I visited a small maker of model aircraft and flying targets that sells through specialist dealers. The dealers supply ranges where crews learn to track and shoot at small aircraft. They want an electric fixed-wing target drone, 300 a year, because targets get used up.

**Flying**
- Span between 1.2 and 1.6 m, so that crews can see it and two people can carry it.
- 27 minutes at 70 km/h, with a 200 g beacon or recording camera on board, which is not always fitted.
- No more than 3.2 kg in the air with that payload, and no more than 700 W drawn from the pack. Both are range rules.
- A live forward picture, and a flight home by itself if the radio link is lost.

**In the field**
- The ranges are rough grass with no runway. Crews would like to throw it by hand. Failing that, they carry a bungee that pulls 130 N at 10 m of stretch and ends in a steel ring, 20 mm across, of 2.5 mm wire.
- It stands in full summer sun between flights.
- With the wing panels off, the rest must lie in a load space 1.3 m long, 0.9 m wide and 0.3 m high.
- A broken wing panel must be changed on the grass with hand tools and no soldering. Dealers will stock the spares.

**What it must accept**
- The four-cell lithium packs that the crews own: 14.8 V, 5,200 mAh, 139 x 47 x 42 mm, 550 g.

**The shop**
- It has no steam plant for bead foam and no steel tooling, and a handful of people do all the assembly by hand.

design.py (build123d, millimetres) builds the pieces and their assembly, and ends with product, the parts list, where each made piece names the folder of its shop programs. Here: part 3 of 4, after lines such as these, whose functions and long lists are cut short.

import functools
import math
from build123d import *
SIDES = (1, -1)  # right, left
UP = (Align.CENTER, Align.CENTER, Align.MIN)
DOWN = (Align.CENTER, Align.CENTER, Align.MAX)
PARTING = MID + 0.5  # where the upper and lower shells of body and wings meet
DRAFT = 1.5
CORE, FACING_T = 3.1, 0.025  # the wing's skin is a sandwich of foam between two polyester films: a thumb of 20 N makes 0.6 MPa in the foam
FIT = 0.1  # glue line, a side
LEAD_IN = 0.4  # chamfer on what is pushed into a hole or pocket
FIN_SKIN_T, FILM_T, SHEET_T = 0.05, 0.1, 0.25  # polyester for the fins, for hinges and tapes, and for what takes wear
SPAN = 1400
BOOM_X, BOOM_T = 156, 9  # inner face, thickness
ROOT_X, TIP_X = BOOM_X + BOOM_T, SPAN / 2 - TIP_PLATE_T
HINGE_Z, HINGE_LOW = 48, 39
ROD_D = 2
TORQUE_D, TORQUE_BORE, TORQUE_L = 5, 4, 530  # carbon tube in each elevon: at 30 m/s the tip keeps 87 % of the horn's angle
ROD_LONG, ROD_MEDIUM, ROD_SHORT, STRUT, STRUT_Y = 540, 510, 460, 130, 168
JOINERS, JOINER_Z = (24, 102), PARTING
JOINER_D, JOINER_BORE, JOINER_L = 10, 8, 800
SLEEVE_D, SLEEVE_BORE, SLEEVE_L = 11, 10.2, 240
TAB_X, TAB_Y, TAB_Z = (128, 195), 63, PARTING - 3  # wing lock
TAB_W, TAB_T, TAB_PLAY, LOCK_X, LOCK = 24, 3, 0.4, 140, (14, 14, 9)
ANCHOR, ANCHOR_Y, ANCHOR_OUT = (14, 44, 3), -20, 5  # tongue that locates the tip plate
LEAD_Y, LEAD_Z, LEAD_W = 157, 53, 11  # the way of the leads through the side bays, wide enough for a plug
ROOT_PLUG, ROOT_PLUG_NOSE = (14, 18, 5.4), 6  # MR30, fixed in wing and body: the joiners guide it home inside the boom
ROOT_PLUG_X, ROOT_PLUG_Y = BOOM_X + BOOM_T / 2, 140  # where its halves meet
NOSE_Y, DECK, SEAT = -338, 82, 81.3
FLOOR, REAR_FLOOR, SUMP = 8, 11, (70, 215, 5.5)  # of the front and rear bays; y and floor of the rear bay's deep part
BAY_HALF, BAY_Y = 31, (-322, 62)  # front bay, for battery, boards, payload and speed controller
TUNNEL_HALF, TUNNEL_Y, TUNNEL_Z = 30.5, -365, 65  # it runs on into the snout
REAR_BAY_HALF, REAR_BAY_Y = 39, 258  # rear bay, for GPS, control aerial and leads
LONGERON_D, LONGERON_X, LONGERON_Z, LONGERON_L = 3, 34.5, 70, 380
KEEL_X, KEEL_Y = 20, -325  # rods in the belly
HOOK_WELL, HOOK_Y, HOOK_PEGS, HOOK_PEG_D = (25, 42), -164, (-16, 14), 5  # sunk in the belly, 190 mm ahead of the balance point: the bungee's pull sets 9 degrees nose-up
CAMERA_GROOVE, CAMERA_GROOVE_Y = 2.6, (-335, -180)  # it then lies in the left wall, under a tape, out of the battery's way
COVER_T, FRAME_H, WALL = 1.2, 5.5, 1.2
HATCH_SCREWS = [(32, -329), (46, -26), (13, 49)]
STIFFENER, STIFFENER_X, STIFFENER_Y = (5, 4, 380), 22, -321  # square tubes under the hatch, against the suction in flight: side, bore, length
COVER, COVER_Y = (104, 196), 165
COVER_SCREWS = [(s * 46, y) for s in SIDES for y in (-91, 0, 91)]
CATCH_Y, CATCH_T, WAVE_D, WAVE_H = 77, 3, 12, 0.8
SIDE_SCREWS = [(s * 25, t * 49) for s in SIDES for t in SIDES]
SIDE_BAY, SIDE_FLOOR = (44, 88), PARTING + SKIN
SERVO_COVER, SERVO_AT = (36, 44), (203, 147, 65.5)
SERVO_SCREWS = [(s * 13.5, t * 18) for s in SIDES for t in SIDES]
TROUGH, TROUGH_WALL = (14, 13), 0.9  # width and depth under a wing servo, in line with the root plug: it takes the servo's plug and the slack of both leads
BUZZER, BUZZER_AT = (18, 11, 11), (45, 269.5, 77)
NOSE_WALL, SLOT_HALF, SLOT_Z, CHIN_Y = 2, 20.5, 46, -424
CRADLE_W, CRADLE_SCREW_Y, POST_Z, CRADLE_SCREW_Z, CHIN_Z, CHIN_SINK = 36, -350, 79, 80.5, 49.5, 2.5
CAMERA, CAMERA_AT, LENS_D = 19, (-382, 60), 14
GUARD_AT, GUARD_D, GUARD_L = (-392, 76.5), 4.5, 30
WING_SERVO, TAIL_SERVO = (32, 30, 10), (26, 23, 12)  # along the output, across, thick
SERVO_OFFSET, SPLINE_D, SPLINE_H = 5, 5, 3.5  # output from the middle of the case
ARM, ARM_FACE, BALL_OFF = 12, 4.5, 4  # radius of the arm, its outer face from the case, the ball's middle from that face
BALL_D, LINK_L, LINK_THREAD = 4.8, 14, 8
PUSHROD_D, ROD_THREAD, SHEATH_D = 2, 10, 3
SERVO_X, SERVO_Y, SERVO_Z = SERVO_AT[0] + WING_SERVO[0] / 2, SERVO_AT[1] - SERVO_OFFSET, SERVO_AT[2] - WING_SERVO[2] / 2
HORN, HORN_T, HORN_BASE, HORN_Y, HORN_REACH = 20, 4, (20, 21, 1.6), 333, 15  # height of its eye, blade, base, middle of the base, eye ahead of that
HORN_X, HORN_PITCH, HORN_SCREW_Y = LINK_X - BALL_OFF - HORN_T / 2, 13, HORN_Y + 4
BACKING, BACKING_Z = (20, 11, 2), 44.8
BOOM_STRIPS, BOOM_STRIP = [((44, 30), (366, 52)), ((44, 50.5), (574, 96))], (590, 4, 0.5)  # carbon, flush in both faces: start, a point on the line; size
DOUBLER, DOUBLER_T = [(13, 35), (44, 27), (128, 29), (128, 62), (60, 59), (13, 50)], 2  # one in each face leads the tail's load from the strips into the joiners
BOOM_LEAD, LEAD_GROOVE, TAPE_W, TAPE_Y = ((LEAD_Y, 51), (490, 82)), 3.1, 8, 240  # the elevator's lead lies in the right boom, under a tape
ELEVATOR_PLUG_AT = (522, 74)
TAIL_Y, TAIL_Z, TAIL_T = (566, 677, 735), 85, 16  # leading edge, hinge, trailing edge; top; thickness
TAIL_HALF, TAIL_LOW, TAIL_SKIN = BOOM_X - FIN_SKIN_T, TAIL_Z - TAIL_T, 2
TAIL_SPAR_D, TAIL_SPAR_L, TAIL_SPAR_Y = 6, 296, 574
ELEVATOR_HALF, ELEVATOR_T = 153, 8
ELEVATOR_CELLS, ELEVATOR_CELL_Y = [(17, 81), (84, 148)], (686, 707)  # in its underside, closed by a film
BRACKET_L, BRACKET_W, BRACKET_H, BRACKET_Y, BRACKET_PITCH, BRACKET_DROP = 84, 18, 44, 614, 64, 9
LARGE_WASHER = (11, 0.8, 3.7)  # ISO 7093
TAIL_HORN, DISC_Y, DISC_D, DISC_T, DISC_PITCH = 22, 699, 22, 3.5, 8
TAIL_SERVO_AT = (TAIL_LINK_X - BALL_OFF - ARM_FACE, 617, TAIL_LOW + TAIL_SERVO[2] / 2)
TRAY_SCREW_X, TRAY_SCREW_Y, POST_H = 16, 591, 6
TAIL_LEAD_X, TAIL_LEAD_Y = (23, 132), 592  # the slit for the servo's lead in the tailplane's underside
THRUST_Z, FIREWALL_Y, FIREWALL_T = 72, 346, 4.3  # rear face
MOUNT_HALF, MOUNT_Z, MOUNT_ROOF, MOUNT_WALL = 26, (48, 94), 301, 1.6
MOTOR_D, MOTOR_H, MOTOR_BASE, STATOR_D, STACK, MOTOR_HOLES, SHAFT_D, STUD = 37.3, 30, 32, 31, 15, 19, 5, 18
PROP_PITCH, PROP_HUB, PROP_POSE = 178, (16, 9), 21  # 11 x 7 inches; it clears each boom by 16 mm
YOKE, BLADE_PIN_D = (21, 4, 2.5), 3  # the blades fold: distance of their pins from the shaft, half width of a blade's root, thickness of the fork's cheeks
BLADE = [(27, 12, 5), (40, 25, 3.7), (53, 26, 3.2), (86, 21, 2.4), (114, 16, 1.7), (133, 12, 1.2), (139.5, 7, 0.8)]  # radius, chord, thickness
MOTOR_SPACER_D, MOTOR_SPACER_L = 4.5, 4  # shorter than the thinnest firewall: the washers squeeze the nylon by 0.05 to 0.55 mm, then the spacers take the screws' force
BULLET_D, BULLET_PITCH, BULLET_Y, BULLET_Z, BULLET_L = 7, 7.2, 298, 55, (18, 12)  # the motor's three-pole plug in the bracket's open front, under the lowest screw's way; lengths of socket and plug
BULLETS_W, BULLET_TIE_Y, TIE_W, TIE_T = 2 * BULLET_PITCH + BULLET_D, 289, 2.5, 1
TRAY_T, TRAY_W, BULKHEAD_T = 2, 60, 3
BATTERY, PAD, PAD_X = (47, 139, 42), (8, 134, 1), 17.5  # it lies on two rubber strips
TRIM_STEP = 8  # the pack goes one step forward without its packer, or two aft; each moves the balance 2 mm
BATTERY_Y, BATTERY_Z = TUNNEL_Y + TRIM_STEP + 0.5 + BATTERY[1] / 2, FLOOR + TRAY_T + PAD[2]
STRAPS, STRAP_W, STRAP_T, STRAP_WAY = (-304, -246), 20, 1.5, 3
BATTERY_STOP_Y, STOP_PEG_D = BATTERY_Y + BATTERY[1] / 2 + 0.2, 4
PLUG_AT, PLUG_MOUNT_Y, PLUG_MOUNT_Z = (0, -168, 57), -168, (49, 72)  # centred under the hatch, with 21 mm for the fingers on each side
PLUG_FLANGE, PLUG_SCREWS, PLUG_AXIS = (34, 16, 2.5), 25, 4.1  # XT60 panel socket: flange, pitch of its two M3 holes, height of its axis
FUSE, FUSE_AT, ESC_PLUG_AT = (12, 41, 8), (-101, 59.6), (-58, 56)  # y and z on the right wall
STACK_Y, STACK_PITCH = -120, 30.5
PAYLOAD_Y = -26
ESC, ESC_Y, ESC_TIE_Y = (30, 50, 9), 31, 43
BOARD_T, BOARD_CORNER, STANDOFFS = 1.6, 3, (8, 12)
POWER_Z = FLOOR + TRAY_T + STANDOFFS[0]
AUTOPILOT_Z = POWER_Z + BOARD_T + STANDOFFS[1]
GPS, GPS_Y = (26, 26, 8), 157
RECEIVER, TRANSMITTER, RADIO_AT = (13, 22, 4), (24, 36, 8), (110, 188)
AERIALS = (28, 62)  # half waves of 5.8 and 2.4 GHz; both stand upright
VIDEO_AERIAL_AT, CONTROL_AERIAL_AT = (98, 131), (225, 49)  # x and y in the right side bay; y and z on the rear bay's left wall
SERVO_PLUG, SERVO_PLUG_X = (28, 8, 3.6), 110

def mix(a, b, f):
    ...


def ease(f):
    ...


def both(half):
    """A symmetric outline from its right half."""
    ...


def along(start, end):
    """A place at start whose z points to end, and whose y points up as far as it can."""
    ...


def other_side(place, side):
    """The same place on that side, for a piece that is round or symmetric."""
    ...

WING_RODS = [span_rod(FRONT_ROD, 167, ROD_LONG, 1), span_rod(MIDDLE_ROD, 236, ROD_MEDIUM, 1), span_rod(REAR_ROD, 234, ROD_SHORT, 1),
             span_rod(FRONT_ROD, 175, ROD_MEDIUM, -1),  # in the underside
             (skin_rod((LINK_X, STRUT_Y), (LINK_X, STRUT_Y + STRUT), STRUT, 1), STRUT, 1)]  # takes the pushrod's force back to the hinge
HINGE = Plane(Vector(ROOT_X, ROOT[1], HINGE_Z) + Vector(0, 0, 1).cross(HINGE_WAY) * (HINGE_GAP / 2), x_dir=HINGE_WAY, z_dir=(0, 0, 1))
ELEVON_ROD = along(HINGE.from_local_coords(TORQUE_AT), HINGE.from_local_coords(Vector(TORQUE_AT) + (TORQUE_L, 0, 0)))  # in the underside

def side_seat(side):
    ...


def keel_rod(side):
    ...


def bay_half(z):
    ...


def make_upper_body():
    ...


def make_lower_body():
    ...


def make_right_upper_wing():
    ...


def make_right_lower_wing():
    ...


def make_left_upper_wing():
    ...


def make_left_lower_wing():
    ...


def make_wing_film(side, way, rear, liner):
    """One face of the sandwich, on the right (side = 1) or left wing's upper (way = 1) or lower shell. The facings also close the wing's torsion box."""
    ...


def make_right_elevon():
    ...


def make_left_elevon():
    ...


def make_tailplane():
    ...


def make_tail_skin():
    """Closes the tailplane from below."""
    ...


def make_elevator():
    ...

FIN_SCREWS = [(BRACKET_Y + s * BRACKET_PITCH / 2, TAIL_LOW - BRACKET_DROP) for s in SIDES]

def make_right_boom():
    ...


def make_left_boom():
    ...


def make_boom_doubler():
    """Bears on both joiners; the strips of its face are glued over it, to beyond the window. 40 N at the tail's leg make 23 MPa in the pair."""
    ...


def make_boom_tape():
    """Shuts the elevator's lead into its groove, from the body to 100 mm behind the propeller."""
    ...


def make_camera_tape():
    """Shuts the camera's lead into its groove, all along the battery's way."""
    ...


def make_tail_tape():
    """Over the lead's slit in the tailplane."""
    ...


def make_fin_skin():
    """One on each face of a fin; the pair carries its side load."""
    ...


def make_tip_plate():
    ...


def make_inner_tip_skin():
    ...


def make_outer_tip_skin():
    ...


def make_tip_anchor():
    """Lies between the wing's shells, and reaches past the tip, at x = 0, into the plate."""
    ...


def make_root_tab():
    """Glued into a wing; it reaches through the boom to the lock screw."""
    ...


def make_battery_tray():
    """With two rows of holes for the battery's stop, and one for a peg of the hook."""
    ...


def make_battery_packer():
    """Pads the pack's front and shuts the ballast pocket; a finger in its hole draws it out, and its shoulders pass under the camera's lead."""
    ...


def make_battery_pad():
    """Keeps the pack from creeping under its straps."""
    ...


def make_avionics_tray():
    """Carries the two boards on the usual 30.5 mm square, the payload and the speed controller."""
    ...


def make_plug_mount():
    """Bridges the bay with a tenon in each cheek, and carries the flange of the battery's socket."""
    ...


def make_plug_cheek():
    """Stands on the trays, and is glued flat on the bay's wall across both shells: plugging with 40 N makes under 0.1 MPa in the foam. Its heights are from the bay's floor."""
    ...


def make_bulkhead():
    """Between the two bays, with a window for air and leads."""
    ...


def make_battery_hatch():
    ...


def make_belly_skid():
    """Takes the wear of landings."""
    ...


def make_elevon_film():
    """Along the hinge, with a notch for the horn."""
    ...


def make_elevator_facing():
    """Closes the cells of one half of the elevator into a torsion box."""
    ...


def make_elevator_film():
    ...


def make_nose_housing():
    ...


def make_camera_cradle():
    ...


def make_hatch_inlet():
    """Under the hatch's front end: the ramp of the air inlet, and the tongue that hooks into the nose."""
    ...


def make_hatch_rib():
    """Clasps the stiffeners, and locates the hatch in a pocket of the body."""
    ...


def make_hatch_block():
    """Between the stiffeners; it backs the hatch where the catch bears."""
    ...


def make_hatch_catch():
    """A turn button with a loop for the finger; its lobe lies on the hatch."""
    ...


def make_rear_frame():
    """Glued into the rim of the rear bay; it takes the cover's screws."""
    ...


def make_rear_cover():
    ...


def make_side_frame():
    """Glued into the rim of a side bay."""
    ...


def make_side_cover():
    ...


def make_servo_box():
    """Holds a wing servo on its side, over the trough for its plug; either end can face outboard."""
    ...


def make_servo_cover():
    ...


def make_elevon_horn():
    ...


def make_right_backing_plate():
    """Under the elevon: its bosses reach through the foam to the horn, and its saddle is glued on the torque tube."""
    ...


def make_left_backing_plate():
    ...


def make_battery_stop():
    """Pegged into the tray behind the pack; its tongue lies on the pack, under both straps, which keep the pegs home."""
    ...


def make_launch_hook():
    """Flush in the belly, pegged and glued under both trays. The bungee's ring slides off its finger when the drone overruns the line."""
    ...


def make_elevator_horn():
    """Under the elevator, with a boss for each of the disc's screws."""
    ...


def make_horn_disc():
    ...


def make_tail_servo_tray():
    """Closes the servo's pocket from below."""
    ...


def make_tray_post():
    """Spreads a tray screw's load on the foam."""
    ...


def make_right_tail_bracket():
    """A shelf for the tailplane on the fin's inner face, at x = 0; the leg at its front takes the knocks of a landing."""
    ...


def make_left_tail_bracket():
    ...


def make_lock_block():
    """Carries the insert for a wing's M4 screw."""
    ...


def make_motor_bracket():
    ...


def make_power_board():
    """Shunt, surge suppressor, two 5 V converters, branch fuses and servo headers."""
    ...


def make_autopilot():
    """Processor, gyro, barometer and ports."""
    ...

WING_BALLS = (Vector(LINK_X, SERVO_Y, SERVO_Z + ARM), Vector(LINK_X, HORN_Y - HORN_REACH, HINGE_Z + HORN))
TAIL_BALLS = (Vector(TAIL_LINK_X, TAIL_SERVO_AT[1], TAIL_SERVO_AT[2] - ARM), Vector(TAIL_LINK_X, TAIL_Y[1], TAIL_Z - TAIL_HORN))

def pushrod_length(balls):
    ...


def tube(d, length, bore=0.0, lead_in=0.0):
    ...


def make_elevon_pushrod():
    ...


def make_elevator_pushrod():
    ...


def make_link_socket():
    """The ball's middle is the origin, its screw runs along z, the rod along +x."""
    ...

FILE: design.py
def make_link_ball():
    r = BALL_D / 2
    waist = math.sqrt(r * r - 1.5 ** 2)
    with BuildPart() as ball:
        with BuildSketch(Plane.XZ):
            with BuildLine():
                Polyline((1.5, waist), (1.5, 2), (1.05, 2), (1.05, -BALL_OFF), (2.2, -BALL_OFF), (2.2, 0.7 - BALL_OFF), (1.5, 1 - BALL_OFF), (1.5, -waist))
                ThreePointArc((1.5, -waist), (r, 0), (1.5, waist))
            make_face()
        revolve(axis=Axis.Z)
    return ball.part


def make_servo_case(size):  # its mounting lugs are cut off
    """The output's axis is z, from the case's end face at z = 0; the case's middle lies toward +y."""
    with BuildPart() as case:
        with BuildSketch():
            with Locations((0, SERVO_OFFSET)):
                RectangleRounded(size[2], size[1], 1)
        extrude(amount=-size[0])
        for z in (-7, 5 - size[0]):  # seams of gear lid and floor
            with BuildSketch(Plane.XY.offset(z)):
                with Locations((0, SERVO_OFFSET)):
                    Rectangle(size[2] + 1, size[1] + 1)
                    RectangleRounded(size[2] - 0.5, size[1] - 0.5, 1, mode=Mode.SUBTRACT)
            extrude(amount=0.3, mode=Mode.SUBTRACT)
        Hole(SPLINE_D / 2 + 0.04, 6)
    return case.part


def make_servo_output():
    """The splined shaft with its clamped aluminium arm along +x, and the arm's screw."""
    with BuildPart() as output:
        with Locations((0, 0, -5.9)):
            Cylinder(SPLINE_D / 2, 6 + SPLINE_H, align=UP)
        with Locations((0, 0, 0.3)):
            Cylinder(4.3, ARM_FACE - 0.3, align=UP)
        with BuildSketch(Plane.XY.offset(ARM_FACE)):
            Circle(5.4)
            Polygon((0, -5.4), (ARM, -4.6), (ARM, 4.6), (0, 5.4), align=None)
            with Locations((ARM, 0)):
                Circle(4.6)
                Circle(1, mode=Mode.SUBTRACT)
        extrude(amount=-2)
        with Locations((0, 0, ARM_FACE)):
            Cylinder(2.4, 1.4, align=UP)
    return output.part


def make_motor_base():
    with BuildPart() as base:
        with BuildSketch():
            Circle(MOTOR_BASE / 2)
            with PolarLocations(MOTOR_BASE / 2, 4, 45):
                Circle(5.5, mode=Mode.SUBTRACT)
            with PolarLocations(MOTOR_HOLES / 2, 4):
                Circle(1.5, mode=Mode.SUBTRACT)
        extrude(amount=4)
        Cylinder(6.2, MOTOR_H - 3, align=UP)  # tube with two ball bearings
        Cylinder(3.15, MOTOR_H, align=UP, mode=Mode.SUBTRACT)
    return base.part


def make_motor_stator():
    with BuildPart() as stator:
        with Locations((0, 0, 15.7)):
            Cylinder(STATOR_D / 2, STACK)
            Cylinder(STATOR_D / 2 - 1, STACK + 7)  # the coils' ends
            Cylinder(6.2, MOTOR_H, mode=Mode.SUBTRACT)
            with PolarLocations(13, 12):
                Box(9, 1.2, MOTOR_H, mode=Mode.SUBTRACT)
    return stator.part


def make_motor_bell():
    with BuildPart() as bell:
        with BuildSketch(Plane.XZ):
            Polygon((0, 0.5), (3.1, 0.5), (3.1, MOTOR_H - 2.5), (STATOR_D / 2 + 0.25, MOTOR_H - 2.5), (STATOR_D / 2 + 0.25, 4.5), (MOTOR_D / 2, 4.5),
                    (MOTOR_D / 2, MOTOR_H - 1.6), (MOTOR_D / 2 - 0.6, MOTOR_H - 1), (7, MOTOR_H - 1), (7, MOTOR_H), (SHAFT_D / 2, MOTOR_H),
                    (SHAFT_D / 2, MOTOR_H + STUD - 0.5), (SHAFT_D / 2 - 0.5, MOTOR_H + STUD), (0, MOTOR_H + STUD), align=None)
        revolve(axis=Axis.Z)
        with BuildSketch(Plane.XY.offset(MOTOR_H)):
            with PolarLocations(11.5, 6, 30):
                RectangleRounded(7.5, 6.8, 1.2)
        extrude(amount=-3, mode=Mode.SUBTRACT)
        with BuildSketch(Plane.XY.offset(MOTOR_H)):  # serrations that bite into the propeller's hub
            with PolarLocations(5.5, 12):
                Rectangle(4, 1)
        extrude(amount=-0.4, mode=Mode.SUBTRACT)
    return bell.part


def make_propeller_yoke():
    """It seats on z = 0, with a fork for each blade."""
    reach, half, cheek = YOKE
    with BuildPart() as yoke:
        with BuildSketch(Plane.XZ):
            with Locations((0, PROP_HUB[1] / 2)):
                SlotCenterToCenter(2 * reach, PROP_HUB[1])
                with GridLocations(2 * reach, 0, 2, 1):
                    Circle(BLADE_PIN_D / 2, mode=Mode.SUBTRACT)
        extrude(amount=half + cheek, both=True)
        with GridLocations(2 * reach, 0, 2, 1):
            Box(2 * reach - PROP_HUB[0], 2 * half, 3 * PROP_HUB[1], mode=Mode.SUBTRACT)
        Cylinder(SHAFT_D / 2 + 0.03, 40, mode=Mode.SUBTRACT)
    return yoke.part


def make_propeller_blade():
    """Spread along +x, in the yoke's place; it blows toward +z, and folds that way."""
    sections = []
    for r, chord, thick in BLADE:
        angle = min(math.degrees(math.atan(PROP_PITCH / (2 * math.pi * r))), 15 + r * 0.6)
        place = Plane.YZ.offset(r) * Location((0, PROP_HUB[1] / 2 + 2 * ease(r / 40)), angle)
        points = [(-0.42, 0), (-0.3, -0.5), (0, -0.62), (0.3, -0.42), (0.58, 0), (0.3, 0.2), (0, 0.36), (-0.3, 0.38)]
        sections.append(Wire([Edge.make_spline([Vector(u * chord, v * thick) for u, v in points], periodic=True)]).moved(place))
    reach, half, _ = YOKE
    with BuildPart() as blade:
        with BuildSketch(Plane.XZ):  # root, round its pin
            with Locations((reach, PROP_HUB[1] / 2)):
                Circle(4.3)
                Rectangle(9, 7, align=(Align.MIN, Align.CENTER))
                Circle(BLADE_PIN_D / 2 + 0.03, mode=Mode.SUBTRACT)
        extrude(amount=half, both=True)
        add(Solid.make_loft(sections))
    return blade.part


def block(size, radius=1.0):
    with BuildPart() as unit:
        Box(*size, align=UP)
        fillet(unit.edges(), radius)
    return unit.part


def make_speed_controller():
    """Board, transistors and finned heat plate."""
    with BuildPart() as esc:
        Box(ESC[0], ESC[1], 5, align=UP)
        with Locations((0, 12, 5)):
            Box(ESC[0] - 2, 24, 1.5, align=UP)
            with GridLocations(4.4, 0, 7, 1):
                Box(1.2, 24, ESC[2] - 5, align=UP)
    return esc.part


def make_capacitor():
    with BuildPart() as can:
        Cylinder(6.25, 25, align=UP)
        fillet(can.edges().filter_by(GeomType.CIRCLE), 1)
    return can.part


def make_strap(h):
    """Round a tray's waist, and round what lies on it."""
    w = BATTERY[0]
    with BuildPart() as strap:
        with BuildSketch(Plane.XZ):
            with Locations((0, h / 2)):
                RectangleRounded(w + 2 * STRAP_T, h + 2 * STRAP_T, STRAP_T)
                Rectangle(w, h, mode=Mode.SUBTRACT)
        extrude(amount=STRAP_W / 2, both=True)
    return strap.part


def make_cable_tie(w, h):
    """Round what it holds, with its head underneath."""
    with BuildPart() as tie:
        with BuildSketch(Plane.XZ):
            RectangleRounded(w + 2 * TIE_T, h + 2 * TIE_T, TIE_T)
            Rectangle(w, h, mode=Mode.SUBTRACT)
        extrude(amount=TIE_W / 2, both=True)
        with Locations((0, 0, -h / 2)):
            Box(5, 4.7, 4.6, align=DOWN)
    return tie.part


def make_motor_socket():
    """Three sleeves on one web; it opens toward +z."""
    with BuildPart() as socket:
        with GridLocations(BULLET_PITCH, 0, 3, 1):
            Cylinder(BULLET_D / 2, BULLET_L[0], align=DOWN)
        chamfer(socket.edges().group_by(Axis.Z)[0], 1.5)
        Box(2 * BULLET_PITCH, BULLET_D - 3, BULLET_L[0] - 2, align=DOWN)
        with GridLocations(BULLET_PITCH, 0, 3, 1):
            Hole(1.77, 8)
    return socket.part


def make_motor_plug():
    with BuildPart() as plug:
        with GridLocations(BULLET_PITCH, 0, 3, 1):
            Cylinder(BULLET_D / 2, BULLET_L[1], align=UP)
        chamfer(plug.edges().group_by(Axis.Z)[-1], 1.5)
        Box(2 * BULLET_PITCH, BULLET_D - 3, BULLET_L[1] - 2, align=UP)
        with GridLocations(BULLET_PITCH, 0, 3, 1):
            Cylinder(1.75, 7.5, align=DOWN)
    return plug.part


def root_plug_section(inset):
    """Of an MR30 connector, keyed by two bevels."""
    side, low, high = ROOT_PLUG[0] / 2 - inset, inset, ROOT_PLUG[2] - inset
    with BuildSketch() as section:
        Polygon(*both([(side, low), (side, high - 1.2), (side - 1.2, high)]), align=None)
    return section.sketch


def make_root_socket():
    """It opens toward +x."""
    with BuildPart() as socket:
        for inset, length, mode in ((0, ROOT_PLUG[1], Mode.ADD), (0.8, ROOT_PLUG_NOSE + 0.3, Mode.SUBTRACT)):
            with BuildSketch(Plane.YZ):
                add(root_plug_section(inset))
            extrude(amount=-length, mode=mode)
    return socket.part


def make_root_plug():
    with BuildPart() as plug:
        for inset, length in ((0, ROOT_PLUG[1] - 2), (0.9, -ROOT_PLUG_NOSE)):
            with BuildSketch(Plane.YZ):
                add(root_plug_section(inset))
            extrude(amount=length)
        chamfer(plug.edges().group_by(Axis.X)[0], 2 * LEAD_IN)
    return plug.part


def power_section(inset):
    """Of an XT60 connector, keyed by its bevelled side, which is minus; plus is the square side, toward +x."""
    side, low, high = 8 - inset, inset, 8.2 - inset
    with BuildSketch() as section:
        Polygon((side, low), (side, high), (2 - side, high), (-side, high - 2), (-side, low + 2), (2 - side, low), align=None)
    return section.sketch


def make_power_socket():
    """The half with the shroud, on the side of the load."""
    with BuildPart() as socket:
        for inset, length, mode in ((0, 16, Mode.ADD), (0.9, 8, Mode.SUBTRACT)):
            with BuildSketch(Plane.XZ.offset(4)):
                add(power_section(inset))
            extrude(amount=-length, mode=mode)
    return socket.part


def make_panel_socket():
    """The battery's socket, with a flange that lies on y = 0."""
    with BuildPart() as socket:
        with BuildSketch(Plane.XZ):
            with Locations((0, PLUG_AXIS)):
                RectangleRounded(*PLUG_FLANGE[:2], 4)
                with GridLocations(PLUG_SCREWS, 0, 2, 1):
                    Circle(1.6, mode=Mode.SUBTRACT)
            add(power_section(0.5), mode=Mode.SUBTRACT)
        extrude(amount=PLUG_FLANGE[2])
        add(make_power_socket())
    return socket.part


def make_power_plug():
    """The half on the live side."""
    with BuildPart() as plug:
        for inset, length in ((0, 8), (0.94, -7.8)):
            with BuildSketch(Plane.XZ.offset(4)):
                add(power_section(inset))
            extrude(amount=length)
    return plug.part


def make_servo_socket():
    """It opens toward +x."""
    length, w, h = SERVO_PLUG
    with BuildPart() as socket:
        with Locations((-4, 0, h / 2)):
            Box(length - 8, w, h)
        with Locations((3, 0, h / 2)):
            Box(6, w - 1, h - 1, mode=Mode.SUBTRACT)
    return socket.part


def make_servo_plug():
    length, w, h = SERVO_PLUG
    with BuildPart() as plug:
        with Locations((length / 4, 0, h / 2)):
            Box(length / 2, w - 1.08, h - 1.08)
    return plug.part


def make_camera():
    """It looks toward -y."""
    with BuildPart() as camera:
        Box(CAMERA, CAMERA, CAMERA)
        fillet(camera.edges().filter_by(Axis.Y), 2)
        with Locations(Plane.XZ.offset(CAMERA / 2)):
            Cylinder(LENS_D / 2, 11, align=UP)
        with Locations(Plane.XZ.offset(CAMERA / 2 + 11)):
            Hole(5, 1)
        with Locations(*[Plane((s * CAMERA / 2, 0, 0), z_dir=(s, 0, 0)) for s in SIDES]):
            Hole(1, 5)
    return camera.part


def make_guard():
    with BuildPart() as guard:
        Cylinder(GUARD_D / 2, GUARD_L)
        with Locations(*[Plane((0, 0, s * GUARD_L / 2), z_dir=(0, 0, s)) for s in SIDES]):
            Hole(1, 7)
    return guard.part


def make_aerial(length):
    """A dipole on its plastic carrier."""
    with BuildPart() as aerial:
        Box(5, 12, 4, align=UP)
        with Locations(Plane.XZ * Pos(0, 1.5)):
            Cylinder(1.5, length)
    return aerial.part


def make_standoff(length, stud=0):
    """M3, tapped from the top; tapped through if it has no stud."""
    with BuildPart() as standoff:
        with BuildSketch():
            RegularPolygon(2.75, 6, major_radius=False)
        extrude(amount=length)
        if stud:
            Cylinder(1.5, stud, align=DOWN)
        with Locations((0, 0, length)):
            Hole(1.5, 7 if stud else length)
    return standoff.part


def make_screw(d, length, head, height, socket=0.0):
    """A pan head with a cross recess, or a cap head with a hexagon socket."""
    with BuildPart() as screw:
        Cylinder(head / 2, height, align=UP)
        fillet(screw.edges().group_by(Axis.Z)[-1], height * (0.1 if socket else 0.4))
        Cylinder(d / 2, length, align=DOWN)
        with BuildSketch(Plane.XY.offset(height)):
            if socket:
                RegularPolygon(socket / 2, 6, major_radius=False)
            else:
                Rectangle(head * 0.55, d * 0.22)
                Rectangle(d * 0.22, head * 0.55)
        extrude(amount=-height * 0.55, mode=Mode.SUBTRACT)
    return screw.part


def make_nut(d, flats, height):
    with BuildPart() as nut:
        with BuildSketch():
            RegularPolygon(flats / 2, 6, major_radius=False)
            Circle(d / 2, mode=Mode.SUBTRACT)
        extrude(amount=height)
    return nut.part


def make_stiffener():
    side, hole, length = STIFFENER
    with BuildPart() as stiffener:
        Box(side, side, length, align=UP)
        Box(hole, hole, length, align=UP, mode=Mode.SUBTRACT)
    return stiffener.part


def make_insert():
    with BuildPart() as insert:
        Cylinder(2.5, 8, align=DOWN)
        Cylinder(2, 8, align=DOWN, mode=Mode.SUBTRACT)
    return insert.part


# ---------------------------------------------------------------- places

def facing(at, way, x_dir=None):
    """A place whose z points that way: a screw's head then faces it."""
    return Plane(at, x_dir=x_dir, z_dir=way).location


def on_side(side, point):
    x, y, z = point
    return Vector(side * x, y, z)


def side_plate(x):
    """For a piece that is drawn as seen from the side, with its first face at x."""
    return Plane.YZ.offset(x).location


def on_wall(x, y, z):
    """For a piece that is taped to the drafted wall of a bay: its z points into the bay, its y aft."""
    s, lean = math.copysign(1, x), math.tan(math.radians(DRAFT))
    return facing((x, y, z), (-s, 0, lean), (lean, 0, s))


def in_boom(x, start, end):
    """For a strip that runs from start toward end in the side view, with its first face at x."""
    return side_plate(x) * facing(start, (0, 0, 1), Vector(end) - Vector(start))


FUSE_PLACE, ESC_PLUG_PLACE = (on_wall(bay_half(z), y, z) for y, z in (FUSE_AT, ESC_PLUG_AT))
CONTROL_AERIAL_PLACE = on_wall(-REAR_BAY_HALF - bay_half(CONTROL_AERIAL_AT[1]) + bay_half(REAR_FLOOR), *CONTROL_AERIAL_AT) * Rot(0, 0, 90)
MOTOR_PLUG_AT = facing((0, BULLET_Y, BULLET_Z), (0, 1, 0), (1, 0, 0))
TAPE_START = (TAPE_Y, mix(BOOM_LEAD[0][1], BOOM_LEAD[1][1], (TAPE_Y - BOOM_LEAD[0][0]) / (BOOM_LEAD[1][0] - BOOM_LEAD[0][0])))
LINKAGES = [*((on_side(s, WING_BALLS[0]), on_side(s, WING_BALLS[1]), Vector(s, 0, 0)) for s in SIDES), (*TAIL_BALLS, Vector(1, 0, 0))]  # right, left, tail
MOTOR_AT = Plane((0, FIREWALL_Y, THRUST_Z), x_dir=(1, 0, 0), z_dir=(0, 1, 0)).location
ROTOR_AT = MOTOR_AT * Rot(0, 0, PROP_POSE)
FOLDED = Pos(YOKE[0], 0, PROP_HUB[1] / 2) * Rot(0, -90, 0) * Pos(-YOKE[0], 0, -PROP_HUB[1] / 2)  # a blade at rest, laid back on its pin
MOTOR_SEATS = [MOTOR_AT * Rot(0, 0, a) * Location((MOTOR_HOLES / 2, 0, -FIREWALL_T), (180, 0, 0)) for a in range(0, 360, 90)]
PLUG_SCREW_SEATS = [facing((s * PLUG_SCREWS / 2, PLUG_MOUNT_Y, PLUG_AT[2] + PLUG_AXIS), (0, 1, 0)) for s in SIDES]
CAMERA_GROOVE_Z = PARTING - CAMERA_GROOVE / 2
STACK_HOLES = [(s * STACK_PITCH / 2, STACK_Y + t * STACK_PITCH / 2) for s in SIDES for t in SIDES]


def centred(start, end, length):
    return along(start, end).offset(((end - start).length - length) / 2).location


def sheath_length(balls):
    return round((balls[1] - balls[0]).length - 2 * LINK_L - 12)


if __name__ == "__main__":
    cover_screw, long_screw, short_screw = make_screw(2.2, 6.5, 4.2, 1.8), make_screw(2.9, 16, 5.5, 2.4), make_screw(2.9, 9.5, 5.5, 2.4)
    m2x8, m2x12 = make_screw(2, 8, 3.8, 2, 1.5), make_screw(2, 12, 3.8, 2, 1.5)
    camera_screw, guard_screw = make_screw(2, 12, 4, 1.6), make_screw(2, 8, 4, 1.6)
    board_screw, motor_screw, lock_screw = make_screw(3, 5, 5.6, 2.4), make_screw(3, 8, 5.5, 3, 2.5), make_screw(4, 10, 8, 3.1)
    rods = {length: tube(ROD_D, length) for length in (ROD_LONG, ROD_MEDIUM, ROD_SHORT, STRUT)}
    wing_rods = lambda length: [other_side(line, s) * rods[length] for s in SIDES for line, size, _ in WING_RODS if size == length]
    washer, tip_plate, side_frame, side_cover = tube(7, 0.5, 3.2), make_tip_plate(), make_side_frame(), make_side_cover()
    socket, ball, servo_output, wing_servo = make_link_socket(), make_link_ball(), make_servo_output(), make_servo_case(WING_SERVO)
    large_washer, fin_skin, servo_socket, servo_plug = tube(*LARGE_WASHER), make_fin_skin(), make_servo_socket(), make_servo_plug()
    tail_plug_at, elevator_plug_at = Pos(SERVO_PLUG_X, LEAD_Y, SIDE_FLOOR), facing((BOOM_X, *ELEVATOR_PLUG_AT), (-1, 0, 0), (0, 1, 0))
    root_plugs_at = [facing((s * ROOT_PLUG_X, ROOT_PLUG_Y, PARTING), (0, 0, 1), (s, 0, 0)) for s in SIDES]
    strip, power_plug, power_socket = Box(*BOOM_STRIP, align=(Align.MIN, Align.CENTER, Align.MIN)), make_power_plug(), make_power_socket()
    tray_top, bullets_h = FLOOR + TRAY_T, BULLET_Z + BULLET_D / 2 - MOUNT_Z[0]
    film, horn = make_elevon_film(), make_elevon_horn()
    doubler_x = [s * x - DOUBLER_T / 2 for s in SIDES for x in (ROOT_X - BOOM_STRIP[2] - DOUBLER_T / 2, BOOM_X + BOOM_STRIP[2] + DOUBLER_T / 2)]
    servo_plugs_at = [facing((s * SERVO_AT[0], SERVO_Y, SERVO_AT[2] - WING_SERVO[2] - TROUGH[1]), (0, 0, 1), (-s, 0, 0)) for s in SIDES]
    cover_top, camera_at = SEAT + COVER_T, Vector(0, *CAMERA_AT)

    assembly = Compound(children=[
        Location() * make_lower_body(),  # Lower body-1
        Location() * make_upper_body(),  # Upper body-1
        Location() * make_right_lower_wing(),  # Right lower wing-1
        Location() * make_right_upper_wing(),  # Right upper wing-1
        Location() * make_left_lower_wing(),  # Left lower wing-1
        Location() * make_left_upper_wing(),  # Left upper wing-1
        Location() * make_wing_film(1, 1, False, False),  # Right upper front facing-1
        Location() * make_wing_film(1, 1, True, False),  # Right upper rear facing-1
        Location() * make_wing_film(1, 1, False, True),  # Right upper front liner-1
        Location() * make_wing_film(1, 1, True, True),  # Right upper rear liner-1
        Location() * make_wing_film(1, -1, False, False),  # Right lower front facing-1
        Location() * make_wing_film(1, -1, True, False),  # Right lower rear facing-1
        Location() * make_wing_film(1, -1, False, True),  # Right lower front liner-1
        Location() * make_wing_film(1, -1, True, True),  # Right lower rear liner-1
        Location() * make_wing_film(-1, 1, False, False),  # Left upper front facing-1
        Location() * make_wing_film(-1, 1, True, False),  # Left upper rear facing-1
        Location() * make_wing_film(-1, 1, False, True),  # Left upper front liner-1
        Location() * make_wing_film(-1, 1, True, True),  # Left upper rear liner-1
        Location() * make_wing_film(-1, -1, False, False),  # Left lower front facing-1
        Location() * make_wing_film(-1, -1, True, False),  # Left lower rear facing-1
        Location() * make_wing_film(-1, -1, False, True),  # Left lower front liner-1
        Location() * make_wing_film(-1, -1, True, True),  # Left lower rear liner-1
        Location() * make_right_elevon(),  # Right elevon-1
        Location() * make_left_elevon(),  # Left elevon-1
        HINGE.location * film,  # Elevon film-1
        other_side(HINGE, -1) * Location((0, 0, FILM_T), (0, 180, 0)) * film,  # Elevon film-2
        side_plate(BOOM_X) * make_right_boom(),  # Right boom-1
        side_plate(-BOOM_X) * make_left_boom(),  # Left boom-1
        *[in_boom(x, a, b) * strip for x in (ROOT_X - BOOM_STRIP[2], BOOM_X, -ROOT_X, -BOOM_X - BOOM_STRIP[2]) for a, b in BOOM_STRIPS],  # Boom strip
        *[side_plate(x) * make_boom_doubler() for x in doubler_x],  # Boom doubler
        in_boom(BOOM_X - FILM_T, TAPE_START, BOOM_LEAD[1]) * make_boom_tape(),  # Boom tape-1
        *[side_plate(x) * fin_skin for x in (ROOT_X, TAIL_HALF, -ROOT_X - FIN_SKIN_T, -BOOM_X)],  # Fin skin
        *[side_plate(x + SHEET_T) * tip_plate for x in (TIP_X, -SPAN / 2)],  # Tip plate
        *[side_plate(x) * make_inner_tip_skin() for x in (TIP_X, -TIP_X - SHEET_T)],  # Inner tip skin
        *[side_plate(x) * make_outer_tip_skin() for x in (SPAN / 2 - SHEET_T, -SPAN / 2)],  # Outer tip skin
        *[facing((s * TIP_X, ANCHOR_Y, PARTING - ANCHOR[2] / 2), (0, 0, 1), (s, 0, 0)) * make_tip_anchor() for s in SIDES],  # Tip anchor
        *[facing((-JOINER_L / 2, y, JOINER_Z), (1, 0, 0)) * tube(JOINER_D, JOINER_L, JOINER_BORE, 0.6) for y in JOINERS],  # Joiner
        *[facing((s * (ROOT_X + 0.5), y, JOINER_Z), (s, 0, 0)) * tube(SLEEVE_D, SLEEVE_L, SLEEVE_BORE) for s in SIDES for y in JOINERS],  # Sleeve
        *wing_rods(ROD_LONG),  # Long rod
        *wing_rods(ROD_MEDIUM),  # Medium rod
        *wing_rods(ROD_SHORT),  # Short rod
        *wing_rods(STRUT),  # Servo strut
        *[other_side(ELEVON_ROD, s) * tube(TORQUE_D, TORQUE_L, TORQUE_BORE) for s in SIDES],  # Elevon rod
        *[facing((s * LONGERON_X, BAY_Y[0] + 2, LONGERON_Z + LONGERON_D / 2), (0, 1, 0)) * tube(LONGERON_D, LONGERON_L) for s in SIDES],  # Longeron
        *[keel_rod(s).location * rods[ROD_MEDIUM] for s in SIDES],  # Keel rod
        Pos(0, KEEL_Y + ROD_MEDIUM / 2, 0) * make_belly_skid(),  # Belly skid-1
        Pos(0, HOOK_Y, FLOOR) * make_launch_hook(),  # Launch hook-1
        *[facing((s * LOCK_X, TAB_Y, TAB_Z), (0, 0, 1), (s, 0, 0)) * make_root_tab() for s in SIDES],  # Root tab
        *[Pos(s * LOCK_X, TAB_Y, TAB_Z + TAB_T) * make_lock_block() for s in SIDES],  # Lock block
        *[facing((s * LOCK_X, TAB_Y, TAB_Z + TAB_T), (0, 0, -1)) * make_insert() for s in SIDES],  # Lock insert
        *[facing((s * LOCK_X, TAB_Y, TAB_Z), (0, 0, -1)) * lock_screw for s in SIDES],  # Lock screw

        Location() * make_nose_housing(),  # Nose housing-1
        Location() * make_camera_cradle(),  # Camera cradle-1
        Pos(camera_at) * make_camera(),  # Camera-1
        *[facing(camera_at + (s * CRADLE_W / 2, 0, 0), (s, 0, 0)) * camera_screw for s in SIDES],  # Camera screw
        facing((0, *GUARD_AT), (1, 0, 0)) * make_guard(),  # Lens guard-1
        *[facing((s * CRADLE_W / 2, *GUARD_AT), (s, 0, 0)) * guard_screw for s in SIDES],  # Guard screw
        Pos(0, CRADLE_SCREW_Y, CRADLE_SCREW_Z) * cover_screw,  # Cradle screw-1
        facing((0, CHIN_Y + CHIN_SINK, CHIN_Z), (0, -1, 0)) * cover_screw,  # Cradle screw-2
        on_wall(-bay_half(CAMERA_GROOVE_Z), (BAY_Y[0] + CAMERA_GROOVE_Y[1]) / 2, CAMERA_GROOVE_Z) * make_camera_tape(),  # Camera tape-1

        Pos(0, 0, SEAT) * make_battery_hatch(),  # Battery hatch-1
        Pos(0, 0, SEAT) * make_hatch_inlet(),  # Hatch inlet-1
        *[facing((s * STIFFENER_X, STIFFENER_Y, SEAT - STIFFENER[0] / 2), (0, 1, 0)) * make_stiffener() for s in SIDES],  # Hatch stiffener
        Pos(0, HATCH_SCREWS[1][1], SEAT) * make_hatch_rib(),  # Hatch rib-1
        Pos(0, HATCH_SCREWS[2][1], SEAT) * make_hatch_block(),  # Hatch block-1
        *[Pos(s * x, y, cover_top) * cover_screw for x, y in HATCH_SCREWS for s in SIDES],  # Hatch screw
        Pos(0, COVER_Y, SEAT) * make_rear_frame(),  # Rear frame-1
        Pos(0, COVER_Y, SEAT) * make_rear_cover(),  # Rear cover-1
        *[Pos(x, COVER_Y + y, cover_top) * cover_screw for x, y in COVER_SCREWS],  # Rear cover screw
        Pos(0, CATCH_Y, cover_top) * make_hatch_catch(),  # Hatch catch-1

        Pos(0, CATCH_Y, cover_top + CATCH_T) * tube(WAVE_D, WAVE_H, 3.2),  # Wave washer-1
        Pos(0, CATCH_Y, cover_top + CATCH_T + WAVE_H) * make_screw(3, 10, 5.7, 1.65, 2),  # Catch screw-1
        facing((0, CATCH_Y, SEAT), (0, 0, -1)) * make_nut(3, 5.5, 4),  # Catch nut-1
        *[side_seat(s) * side_frame for s in SIDES],  # Side frame
        *[side_seat(s) * side_cover for s in SIDES],  # Side cover
        *[side_seat(s) * Pos(x, y, COVER_T) * cover_screw for s in SIDES for x, y in SIDE_SCREWS],  # Side cover screw

        *[Pos(on_side(s, SERVO_AT)) * make_servo_box() for s in SIDES],  # Servo box
        *[Pos(on_side(s, SERVO_AT)) * make_servo_cover() for s in SIDES],  # Servo cover
        *[Pos(on_side(s, SERVO_AT)) * Pos(x, y, COVER_T) * cover_screw for s in SIDES for x, y in SERVO_SCREWS],  # Servo cover screw
        *[facing((s * SERVO_X, SERVO_Y, SERVO_Z), (s, 0, 0), (0, 0, -s)) * wing_servo for s in SIDES],  # Wing servo
        *[facing((s * SERVO_X, SERVO_Y, SERVO_Z), (s, 0, 0), (0, 0, 1)) * servo_output for s in SIDES],  # Wing servo arm
        *[Pos(s * HORN_X, HORN_Y, HINGE_Z) * horn for s in SIDES],  # Elevon horn
        Pos(HORN_X, HORN_SCREW_Y, BACKING_Z) * make_right_backing_plate(),  # Right backing plate-1
        Pos(-HORN_X, HORN_SCREW_Y, BACKING_Z) * make_left_backing_plate(),  # Left backing plate-1
        *[Pos(s * HORN_X + t * HORN_PITCH / 2, HORN_SCREW_Y, HINGE_Z + HORN_BASE[2]) * cover_screw for s in SIDES for t in SIDES],  # Horn screw
        *[facing(a, out, b - a) * socket for a, b, out in LINKAGES],  # Arm link
        *[facing(b, out, a - b) * socket for a, b, out in LINKAGES],  # Horn link
        *[facing(a, out) * ball for a, b, out in LINKAGES],  # Arm ball
        *[facing(b, out) * ball for a, b, out in LINKAGES],  # Horn ball
        *[facing(a + out * 2, out) * m2x8 for a, b, out in LINKAGES],  # Arm ball screw
        *[facing(b + out * 2, out) * m2x12 for a, b, out in LINKAGES],  # Horn ball screw
        *[facing(b - out * (BALL_OFF + HORN_T), -out) * make_nut(2, 4, 1.6) for a, b, out in LINKAGES],  # Horn ball nut
        *[along(a, b).offset(LINK_L).location * make_nut(2, 4, 1.6) for a, b in [*(link[:2] for link in LINKAGES), TAIL_BALLS[::-1]]],  # Link nut
        *[centred(a, b, pushrod_length(WING_BALLS)) * make_elevon_pushrod() for a, b, _ in LINKAGES[:2]],  # Elevon pushrod
        *[along(b, a).offset(LINK_L).location * tube(SHEATH_D, sheath_length(WING_BALLS), PUSHROD_D + 0.05) for a, b, _ in LINKAGES[:2]],  # Pushrod sheath
        centred(*TAIL_BALLS, pushrod_length(TAIL_BALLS)) * make_elevator_pushrod(),  # Elevator pushrod-1

        Location() * make_tailplane(),  # Tailplane-1
        Pos(0, 0, TAIL_LOW) * make_tail_skin(),  # Tail skin-1
        Pos(0, TAIL_LEAD_Y, TAIL_LOW - FILM_T) * make_tail_tape(),  # Tail tape-1
        facing((-TAIL_SPAR_L / 2, TAIL_SPAR_Y, TAIL_LOW + TAIL_SKIN + TAIL_SPAR_D / 2), (1, 0, 0)) * tube(TAIL_SPAR_D, TAIL_SPAR_L, 5),  # Tail spar-1
        Pos(TAIL_HALF, BRACKET_Y, TAIL_LOW) * make_right_tail_bracket(),  # Right tail bracket-1
        Pos(-TAIL_HALF, BRACKET_Y, TAIL_LOW) * make_left_tail_bracket(),  # Left tail bracket-1
        *[facing((s * (ROOT_X + FIN_SKIN_T), y, z), (s, 0, 0)) * large_washer for s in SIDES for y, z in FIN_SCREWS],  # Fin washer
        *[facing((s * (ROOT_X + FIN_SKIN_T + LARGE_WASHER[1]), y, z), (s, 0, 0)) * short_screw for s in SIDES for y, z in FIN_SCREWS],  # Fin screw
        Location() * make_elevator(),  # Elevator-1
        Pos(0, TAIL_Y[1], TAIL_Z) * make_elevator_film(),  # Elevator film-1
        *[Pos(s * (ELEVATOR_CELLS[0][0] + ELEVATOR_CELLS[-1][1]) / 2, 0, TAIL_Z - ELEVATOR_T - FACING_T) * make_elevator_facing() for s in SIDES],  # Elevator facing
        Pos(0, DISC_Y, TAIL_Z - ELEVATOR_T) * make_elevator_horn(),  # Elevator horn-1
        Pos(0, DISC_Y, TAIL_Z) * make_horn_disc(),  # Horn disc-1
        Pos(0, DISC_Y, TAIL_Z + DISC_T) * short_screw,  # Disc screw-1
        Pos(0, DISC_Y - DISC_PITCH, TAIL_Z + WALL) * cover_screw,  # Small disc screw-1
        facing(TAIL_SERVO_AT, (1, 0, 0), (0, 0, 1)) * make_servo_case(TAIL_SERVO),  # Tail servo-1
        facing(TAIL_SERVO_AT, (1, 0, 0), (0, 0, -1)) * servo_output,  # Tail servo arm-1
        Pos(0, 0, TAIL_LOW) * make_tail_servo_tray(),  # Tail servo tray-1
        *[Pos(s * TRAY_SCREW_X, TRAY_SCREW_Y, TAIL_Z) * make_tray_post() for s in SIDES],  # Tray post
        *[Pos(s * TRAY_SCREW_X, TRAY_SCREW_Y, TAIL_Z + POST_H) * long_screw for s in SIDES],  # Tray screw

        Location() * make_motor_bracket(),  # Motor bracket-1
        MOTOR_AT * make_motor_base(),  # Motor base-1
        MOTOR_AT * make_motor_stator(),  # Motor stator-1
        ROTOR_AT * make_motor_bell(),  # Motor bell-1
        *[place * Pos(0, 0, -FIREWALL_T) * tube(MOTOR_SPACER_D, MOTOR_SPACER_L, 3.2) for place in MOTOR_SEATS],  # Motor spacer
        *[place * washer for place in MOTOR_SEATS],  # Motor washer
        *[place * Pos(0, 0, 0.5) * motor_screw for place in MOTOR_SEATS],  # Motor screw
        ROTOR_AT * Pos(0, 0, MOTOR_H) * make_propeller_yoke(),  # Propeller yoke-1
        *[ROTOR_AT * Location((0, 0, MOTOR_H), (0, 0, a)) * FOLDED * make_propeller_blade() for a in (0, 180)],  # Propeller blade
        *[ROTOR_AT * facing((s * YOKE[0], -YOKE[1] - YOKE[2], MOTOR_H + PROP_HUB[1] / 2), (0, 1, 0)) * tube(BLADE_PIN_D, 2 * (YOKE[1] + YOKE[2])) for s in SIDES],  # Blade pin
        ROTOR_AT * Pos(0, 0, MOTOR_H + PROP_HUB[1]) * tube(10, 1, 5.3),  # Propeller washer-1
        ROTOR_AT * Pos(0, 0, MOTOR_H + PROP_HUB[1] + 1) * make_nut(5, 8, 6.2),  # Propeller nut-1
        MOTOR_PLUG_AT * make_motor_plug(),  # Motor plug-1
        MOTOR_PLUG_AT * make_motor_socket(),  # Motor socket-1
        Pos(0, BULLET_TIE_Y, MOUNT_Z[0] + bullets_h / 2) * make_cable_tie(BULLETS_W, bullets_h),  # Plug tie-1
        Pos(0, ESC_Y, tray_top) * make_speed_controller(),  # Speed controller-1
        *[facing((s * 6.6, ESC_Y - 1, tray_top + 11.25), (0, -1, 0)) * make_capacitor() for s in SIDES],  # Controller capacitor
        Location((0, ESC_TIE_Y, FLOOR + (ESC[2] + TRAY_T) / 2), (0, 180, 0)) * make_cable_tie(ESC[0], ESC[2] + TRAY_T),  # Controller tie-1
        ESC_PLUG_PLACE * power_plug,  # Controller plug-1
        ESC_PLUG_PLACE * power_socket,  # Controller socket-1

        Pos(0, 0, FLOOR) * make_battery_tray(),  # Battery tray-1
        *[Pos(s * PAD_X, BATTERY_Y, tray_top) * make_battery_pad() for s in SIDES],  # Battery pad
        Pos(0, BATTERY_Y, BATTERY_Z) * block(BATTERY, 2),  # Battery-1
        Pos(0, BATTERY_STOP_Y, tray_top) * make_battery_stop(),  # Battery stop-1
        facing((0, TUNNEL_Y + 0.2 + TRIM_STEP, tray_top), (0, -1, 0), (1, 0, 0)) * make_battery_packer(),  # Battery packer-1
        *[Pos(0, y, FLOOR) * make_strap(BATTERY_Z + BATTERY[2] + WALL - FLOOR) for y in STRAPS],  # Battery strap
        Pos(0, PAYLOAD_Y, FLOOR) * make_strap(TRAY_T),  # Payload strap-1
        facing((0, PLUG_MOUNT_Y + BULKHEAD_T, 0), (0, -1, 0), (1, 0, 0)) * make_plug_mount(),  # Plug mount-1
        Pos(PLUG_AT) * power_plug,  # Battery plug-1
        Pos(PLUG_AT) * make_panel_socket(),  # Battery socket-1
        *[Location((s * (BAY_HALF - FIT), 0, FLOOR), (0, s * DRAFT, 0)) * side_plate(-TRAY_T * (s > 0)) * make_plug_cheek() for s in SIDES],  # Plug cheek
        *[place * Location((0, 0, -PLUG_FLANGE[2]), (180, 0, 0)) * make_screw(3, 10, 5.6, 2.4) for place in PLUG_SCREW_SEATS],  # Socket screw
        *[place * Pos(0, 0, BULKHEAD_T) * washer for place in PLUG_SCREW_SEATS],  # Socket washer
        *[place * Pos(0, 0, BULKHEAD_T + 0.5) * make_nut(3, 5.5, 2.4) for place in PLUG_SCREW_SEATS],  # Socket nut
        FUSE_PLACE * block(FUSE, 2.5),  # Main fuse-1
        facing((0, BAY_Y[1] + BULKHEAD_T, 0), (0, -1, 0), (1, 0, 0)) * make_bulkhead(),  # Bulkhead-1
        Pos(0, 0, FLOOR) * make_avionics_tray(),  # Avionics tray-1
        *[facing((x, y, FLOOR), (0, 0, -1)) * board_screw for x, y in STACK_HOLES],  # Stack foot screw
        *[Pos(x, y, tray_top) * make_standoff(STANDOFFS[0]) for x, y in STACK_HOLES],  # Lower standoff
        Location((0, STACK_Y, POWER_Z), (0, 0, 180)) * make_power_board(),  # Power board-1
        *[Pos(x, y, POWER_Z + BOARD_T) * make_standoff(STANDOFFS[1], 6) for x, y in STACK_HOLES],  # Upper standoff
        Pos(0, STACK_Y, AUTOPILOT_Z) * make_autopilot(),  # Autopilot-1
        *[Pos(x, y, AUTOPILOT_Z + BOARD_T) * board_screw for x, y in STACK_HOLES],  # Stack top screw
        Pos(0, GPS_Y, SEAT - GPS[2]) * block(GPS),  # GPS-1
        Pos(-RADIO_AT[0], RADIO_AT[1], SIDE_FLOOR) * block(RECEIVER, 0.5),  # Receiver-1
        Pos(RADIO_AT[0], RADIO_AT[1], SIDE_FLOOR) * block(TRANSMITTER),  # Video transmitter-1
        Location((*VIDEO_AERIAL_AT, SIDE_FLOOR + 6), (90, 0, 0)) * Pos(0, 0, -1.5) * make_aerial(AERIALS[0]),  # Video aerial-1
        CONTROL_AERIAL_PLACE * make_aerial(AERIALS[1]),  # Control aerial-1
        *[place * make_root_plug() for place in root_plugs_at],  # Wing plug
        *[place * make_root_socket() for place in root_plugs_at],  # Wing socket
        *[place * servo_plug for place in servo_plugs_at],  # Servo plug
        *[place * servo_socket for place in servo_plugs_at],  # Servo socket
        tail_plug_at * servo_plug,  # Tail plug-1
        tail_plug_at * servo_socket,  # Tail socket-1
        elevator_plug_at * servo_plug,  # Elevator plug-1
        elevator_plug_at * servo_socket,  # Elevator socket-1
        Pos(BUZZER_AT) * block(BUZZER, 3),  # Buzzer-1
    ])

    def names(piece, *numbers):
        return [f"{piece}-{n}" for n in numbers]

    def run(piece, first, last):
        return names(piece, *range(first, last + 1))

    def made(name, material, finish, **more):
        return {name: {"folder": name.lower().replace(" ", "_"), "material": material, "finish": finish, **more}}

    def unit(name, material, finish, grams, *threads, **more):
        return {"bought": name, "material": material, "finish": finish, "grams": grams, **({"threads": list(threads)} if threads else {}), **more}

    def thread(d, pitch, start, end, male=False):
        return {"male": male, "d": d, "pitch": pitch, "from": list(start), "to": list(end)}

    def glass_rod(d, length):
        return unit(f"pultruded glass-fibre rod {d} x {length}", "glass fibre", "black plastic", round(math.pi * d * d / 4 * length * 0.0019, 1))

    def carbon_tube(d, bore, length, kind=""):
        return unit(f"{kind}carbon-fibre tube {d} x {bore} x {length}", "carbon fibre", "black plastic", round(math.pi * (d * d - bore * bore) / 4 * length * 0.00155, 1))

    def rod_threads(balls):
        length = pushrod_length(balls)
        return [thread(2, 0.4, (0, 0, 0), (0, 0, ROD_THREAD), True), thread(2, 0.4, (0, 0, length), (0, 0, length - ROD_THREAD), True)]

    RED, BLACK, BOARD_BLACK = "#e5182b plastic", "#26272a plastic", "#1f2022 plastic"
    WING_SERVO_NAME = "digital wing servo 30 x 10 x 35.5, coreless, metal gears, 0.61 N m at 5 V 1.2 A, with aluminium arm"
    TAIL_SERVO_NAME = "digital servo 23 x 12 x 29.5, metal gears, 0.25 N m at 5 V 0.8 A, with aluminium arm"
    MOTOR_NAME = "brushless outrunner motor 3115, 750 KV, serrated seat, left-hand M5 stud, 14.8 V 40 A"
    ESC_NAME = "brushless speed controller 60 A, 14.8 V, with thermal and low-voltage cut-out and two capacitors"
    BULLET_NAME = "three-pole motor plug and socket, 3.5 mm bullets, 60 A"
    PROP_NAME = "folding pusher propeller 11 x 7, two blades, aluminium yoke with 42 between its pins, bore 5"
    POWER_PLUG_NAME, SERVO_PLUG_NAME = "XT60 plug and socket, 60 A", "three-pin servo plug and socket, 2.54 pitch, keyed"
    ARM_LINK, HORN_LINK = "ball link M2, aluminium", "ball link M2, nylon"
    link_thread, arm_thread = thread(2, 0.4, (LINK_L, 0, 0), (LINK_L - LINK_THREAD, 0, 0)), thread(2, 0.4, (ARM, 0, ARM_FACE), (ARM, 0, ARM_FACE - 2))
    black_screw = lambda size: {"bought": size, "finish": "blackened steel"}
    bright_screw = lambda size: {"bought": size, "finish": "stainless steel"}
    red_foam = ["Lower body", "Upper body", "Right lower wing", "Right upper wing", "Left lower wing", "Left upper wing", "Right elevon", "Left elevon"]
    black_foam = ["Right boom", "Left boom", "Tip plate", "Tailplane", "Tail skin", "Elevator", "Battery packer"]
    wing_films = lambda side, shell, kind: [f"{side} {shell} {strip} {kind}" for strip in ("front", "rear")]
    red_film = [name for side in ("Right", "Left") for shell in ("upper", "lower") for kind in ("facing", "liner") for name in wing_films(side, shell, kind)]
    printed = ["Nose housing", "Camera cradle", "Hatch inlet", "Hatch rib", "Hatch block", "Hatch catch", "Rear frame", "Rear cover", "Side frame", "Side cover", "Servo box",
               "Servo cover", "Elevon horn", "Right backing plate", "Left backing plate", "Elevator horn", "Horn disc", "Tail servo tray", "Tray post",
               "Right tail bracket", "Left tail bracket", "Lock block", "Motor bracket", "Battery stop", "Launch hook"]

    pieces = {
        **{k: v for name in red_foam for k, v in made(name, "foam", RED).items()},
        **{k: v for name in black_foam for k, v in made(name, "foam", BOARD_BLACK).items()},
        **{k: v for name in ("Root tab", "Tip anchor", "Battery tray", "Avionics tray", "Bulkhead", "Plug mount", "Plug cheek", "Boom doubler") for k, v in made(name, "plywood", "birch").items()},
        **made("Battery hatch", "ABS", BLACK), **made("Belly skid", "PET", "clear"), **made("Battery pad", "rubber", "black rubber"),
        **{k: v for name in ("Fin skin", "Inner tip skin", "Outer tip skin", "Boom tape", "Tail tape", "Camera tape", "Elevator facing") for k, v in made(name, "PET", BLACK).items()},
        **{k: v for name in red_film for k, v in made(name, "PET", RED, flexible=True).items()},
        **made("Elevon film", "PET", "#ea3040 plastic", flexible=True), **made("Elevator film", "PET", BLACK, flexible=True),
        **{k: v for name in printed for k, v in made(name, "PA12", BLACK).items()},
        **made("Elevon pushrod", "stainless steel 304", "stainless steel", threads=rod_threads(WING_BALLS)),
        **made("Elevator pushrod", "stainless steel 304", "stainless steel", threads=rod_threads(TAIL_BALLS)),
        **made("Power board", "FR4", "black"), **made("Autopilot", "FR4", "black"),
        "Joiner": carbon_tube(JOINER_D, JOINER_BORE, JOINER_L), "Sleeve": carbon_tube(SLEEVE_D, SLEEVE_BORE, SLEEVE_L),
        "Tail spar": carbon_tube(TAIL_SPAR_D, 5, TAIL_SPAR_L), "Pushrod sheath": carbon_tube(SHEATH_D, PUSHROD_D, sheath_length(WING_BALLS)),
        "Long rod": glass_rod(ROD_D, ROD_LONG), "Medium rod": glass_rod(ROD_D, ROD_MEDIUM), "Short rod": glass_rod(ROD_D, ROD_SHORT),
        "Elevon rod": carbon_tube(TORQUE_D, TORQUE_BORE, TORQUE_L, "braided "), "Servo strut": glass_rod(ROD_D, STRUT),
        "Longeron": glass_rod(LONGERON_D, LONGERON_L), "Keel rod": glass_rod(ROD_D, ROD_MEDIUM),
        "Boom strip": unit("pultruded carbon-fibre strip {1} x {2} x {0}".format(*BOOM_STRIP), "carbon fibre", "black plastic", round(math.prod(BOOM_STRIP) * 0.00155, 1)),
        "Hatch stiffener": unit("square carbon-fibre tube {} x {} x {}".format(*STIFFENER), "carbon fibre", "black plastic", 5.3),
        "Wing servo": unit(WING_SERVO_NAME, "aluminium", "black anodised", 24), "Wing servo arm": unit(WING_SERVO_NAME, "aluminium", "aluminium", 2, arm_thread),
        "Tail servo": unit(TAIL_SERVO_NAME, "pa6, glass-filled", "black plastic", 15), "Tail servo arm": unit(TAIL_SERVO_NAME, "aluminium", "aluminium", 2, arm_thread),
        "Arm link": unit(ARM_LINK, "aluminium", "aluminium", 0.5, link_thread), "Arm ball": unit(ARM_LINK, "brass", "nickel", 0.4),
        "Horn link": unit(HORN_LINK, "pa6", "black plastic", 0.2, link_thread), "Horn ball": unit(HORN_LINK, "brass", "nickel", 0.4),
        "Motor base": unit(MOTOR_NAME, "aluminium 7075", "black anodised", 16,
                           *(thread(3, 0.5, (x * MOTOR_HOLES / 2, y * MOTOR_HOLES / 2, 0), (x * MOTOR_HOLES / 2, y * MOTOR_HOLES / 2, 4)) for x, y in ((1, 0), (-1, 0), (0, 1), (0, -1)))),
        "Motor stator": unit(MOTOR_NAME, "copper on silicon steel", "copper", 48),
        "Motor bell": unit(MOTOR_NAME, "aluminium and steel", "black anodised", 50, thread(5, 0.8, (0, 0, MOTOR_H), (0, 0, MOTOR_H + STUD), True)),
        "Propeller yoke": unit(PROP_NAME, "aluminium", "black anodised", 8.4), "Propeller blade": unit(PROP_NAME, "pa6, glass-filled", "#77746f plastic", 6.6),
        "Blade pin": unit(PROP_NAME, "stainless steel 304", "stainless steel", 0.7),
        "Speed controller": unit(ESC_NAME, "FR4 and aluminium", "aluminium", 38), "Controller capacitor": unit(ESC_NAME, "aluminium", "#1f56a8 plastic", 5),
        "Controller tie": unit("cable tie 2.5 x 160, nylon, 80 N", "pa66", "black plastic", 0.45, flexible=True),
        "Plug tie": unit("cable tie 2.5 x 100, nylon, 80 N", "pa66", "black plastic", 0.3, flexible=True),
        **{f"Motor {half}": unit(BULLET_NAME, "brass in pa6", "#1f56a8 plastic", 3) for half in ("plug", "socket")},
        "Motor spacer": unit(f"round spacer {MOTOR_SPACER_D} x 3.2 x {MOTOR_SPACER_L}, stainless steel", "stainless steel 304", "stainless steel", 0.25),
        # As usual in aircraft the pack has no protection board: fuses guard it against a short, the speed controller's cut-out against deep discharge.
        "Battery": unit("lithium-polymer battery 4S 14.8 V 5200 mAh 30C, 139 x 47 x 42, with balance lead", "lithium polymer", "#2b3a55 plastic", 550),
        "Battery strap": unit("hook-and-loop battery strap 20 x 250", "webbing", "black fabric", 4, flexible=True),
        "Payload strap": unit("hook-and-loop strap 20 x 200", "webbing", "black fabric", 3.2, flexible=True),
        **{f"Controller {half}": unit(POWER_PLUG_NAME, "pa6", "yellow plastic", 3.5) for half in ("plug", "socket")},
        **{f"Battery {half}": unit("XT60 plug and flanged panel socket, 60 A", "pa6", "yellow plastic", grams) for half, grams in (("plug", 3.5), ("socket", 4.6))},
        "Main fuse": unit("in-line fuse MIDI 60 A 32 V, sleeved", "pa6 and copper", "red plastic", 6),
        **{f"{place} {half}": unit(SERVO_PLUG_NAME, "pa6", "black plastic", 0.75) for place in ("Servo", "Tail", "Elevator") for half in ("plug", "socket")},
        **{f"Wing {half}": unit(f"MR30 three-pole {half}, keyed, 15 A", "pa6", "yellow plastic", 1.2) for half in ("plug", "socket")},
        "Camera": unit("FPV camera 19 mm, 5 V 0.6 W", "abs", "black plastic", 9, *(thread(2, 0.4, (s * CAMERA / 2, 0, 0), (s * (CAMERA / 2 - 5), 0, 0)) for s in SIDES)),
        "Lens guard": unit("round standoff M2 x 30, red anodised", "aluminium", "#d3202c paint", 1.2, *(thread(2, 0.4, (0, 0, s * GUARD_L / 2), (0, 0, s * (GUARD_L / 2 - 7))) for s in SIDES)),
        "GPS": unit("GPS and compass module with patch aerial, 5 V 0.3 W", "ceramic and FR4", "#b9a68a plastic", 12),
        "Receiver": unit("radio control receiver 2.4 GHz, 5 V 0.5 W", "FR4", "black plastic", 2),
        "Video transmitter": unit("video transmitter 5.8 GHz, 14.8 V 3 W", "aluminium", "aluminium", 12),
        "Video aerial": unit("dipole aerial 5.8 GHz with coaxial lead", "pa6", "black plastic", 1.5),
        "Control aerial": unit("dipole aerial 2.4 GHz with coaxial lead", "pa6", "black plastic", 2),
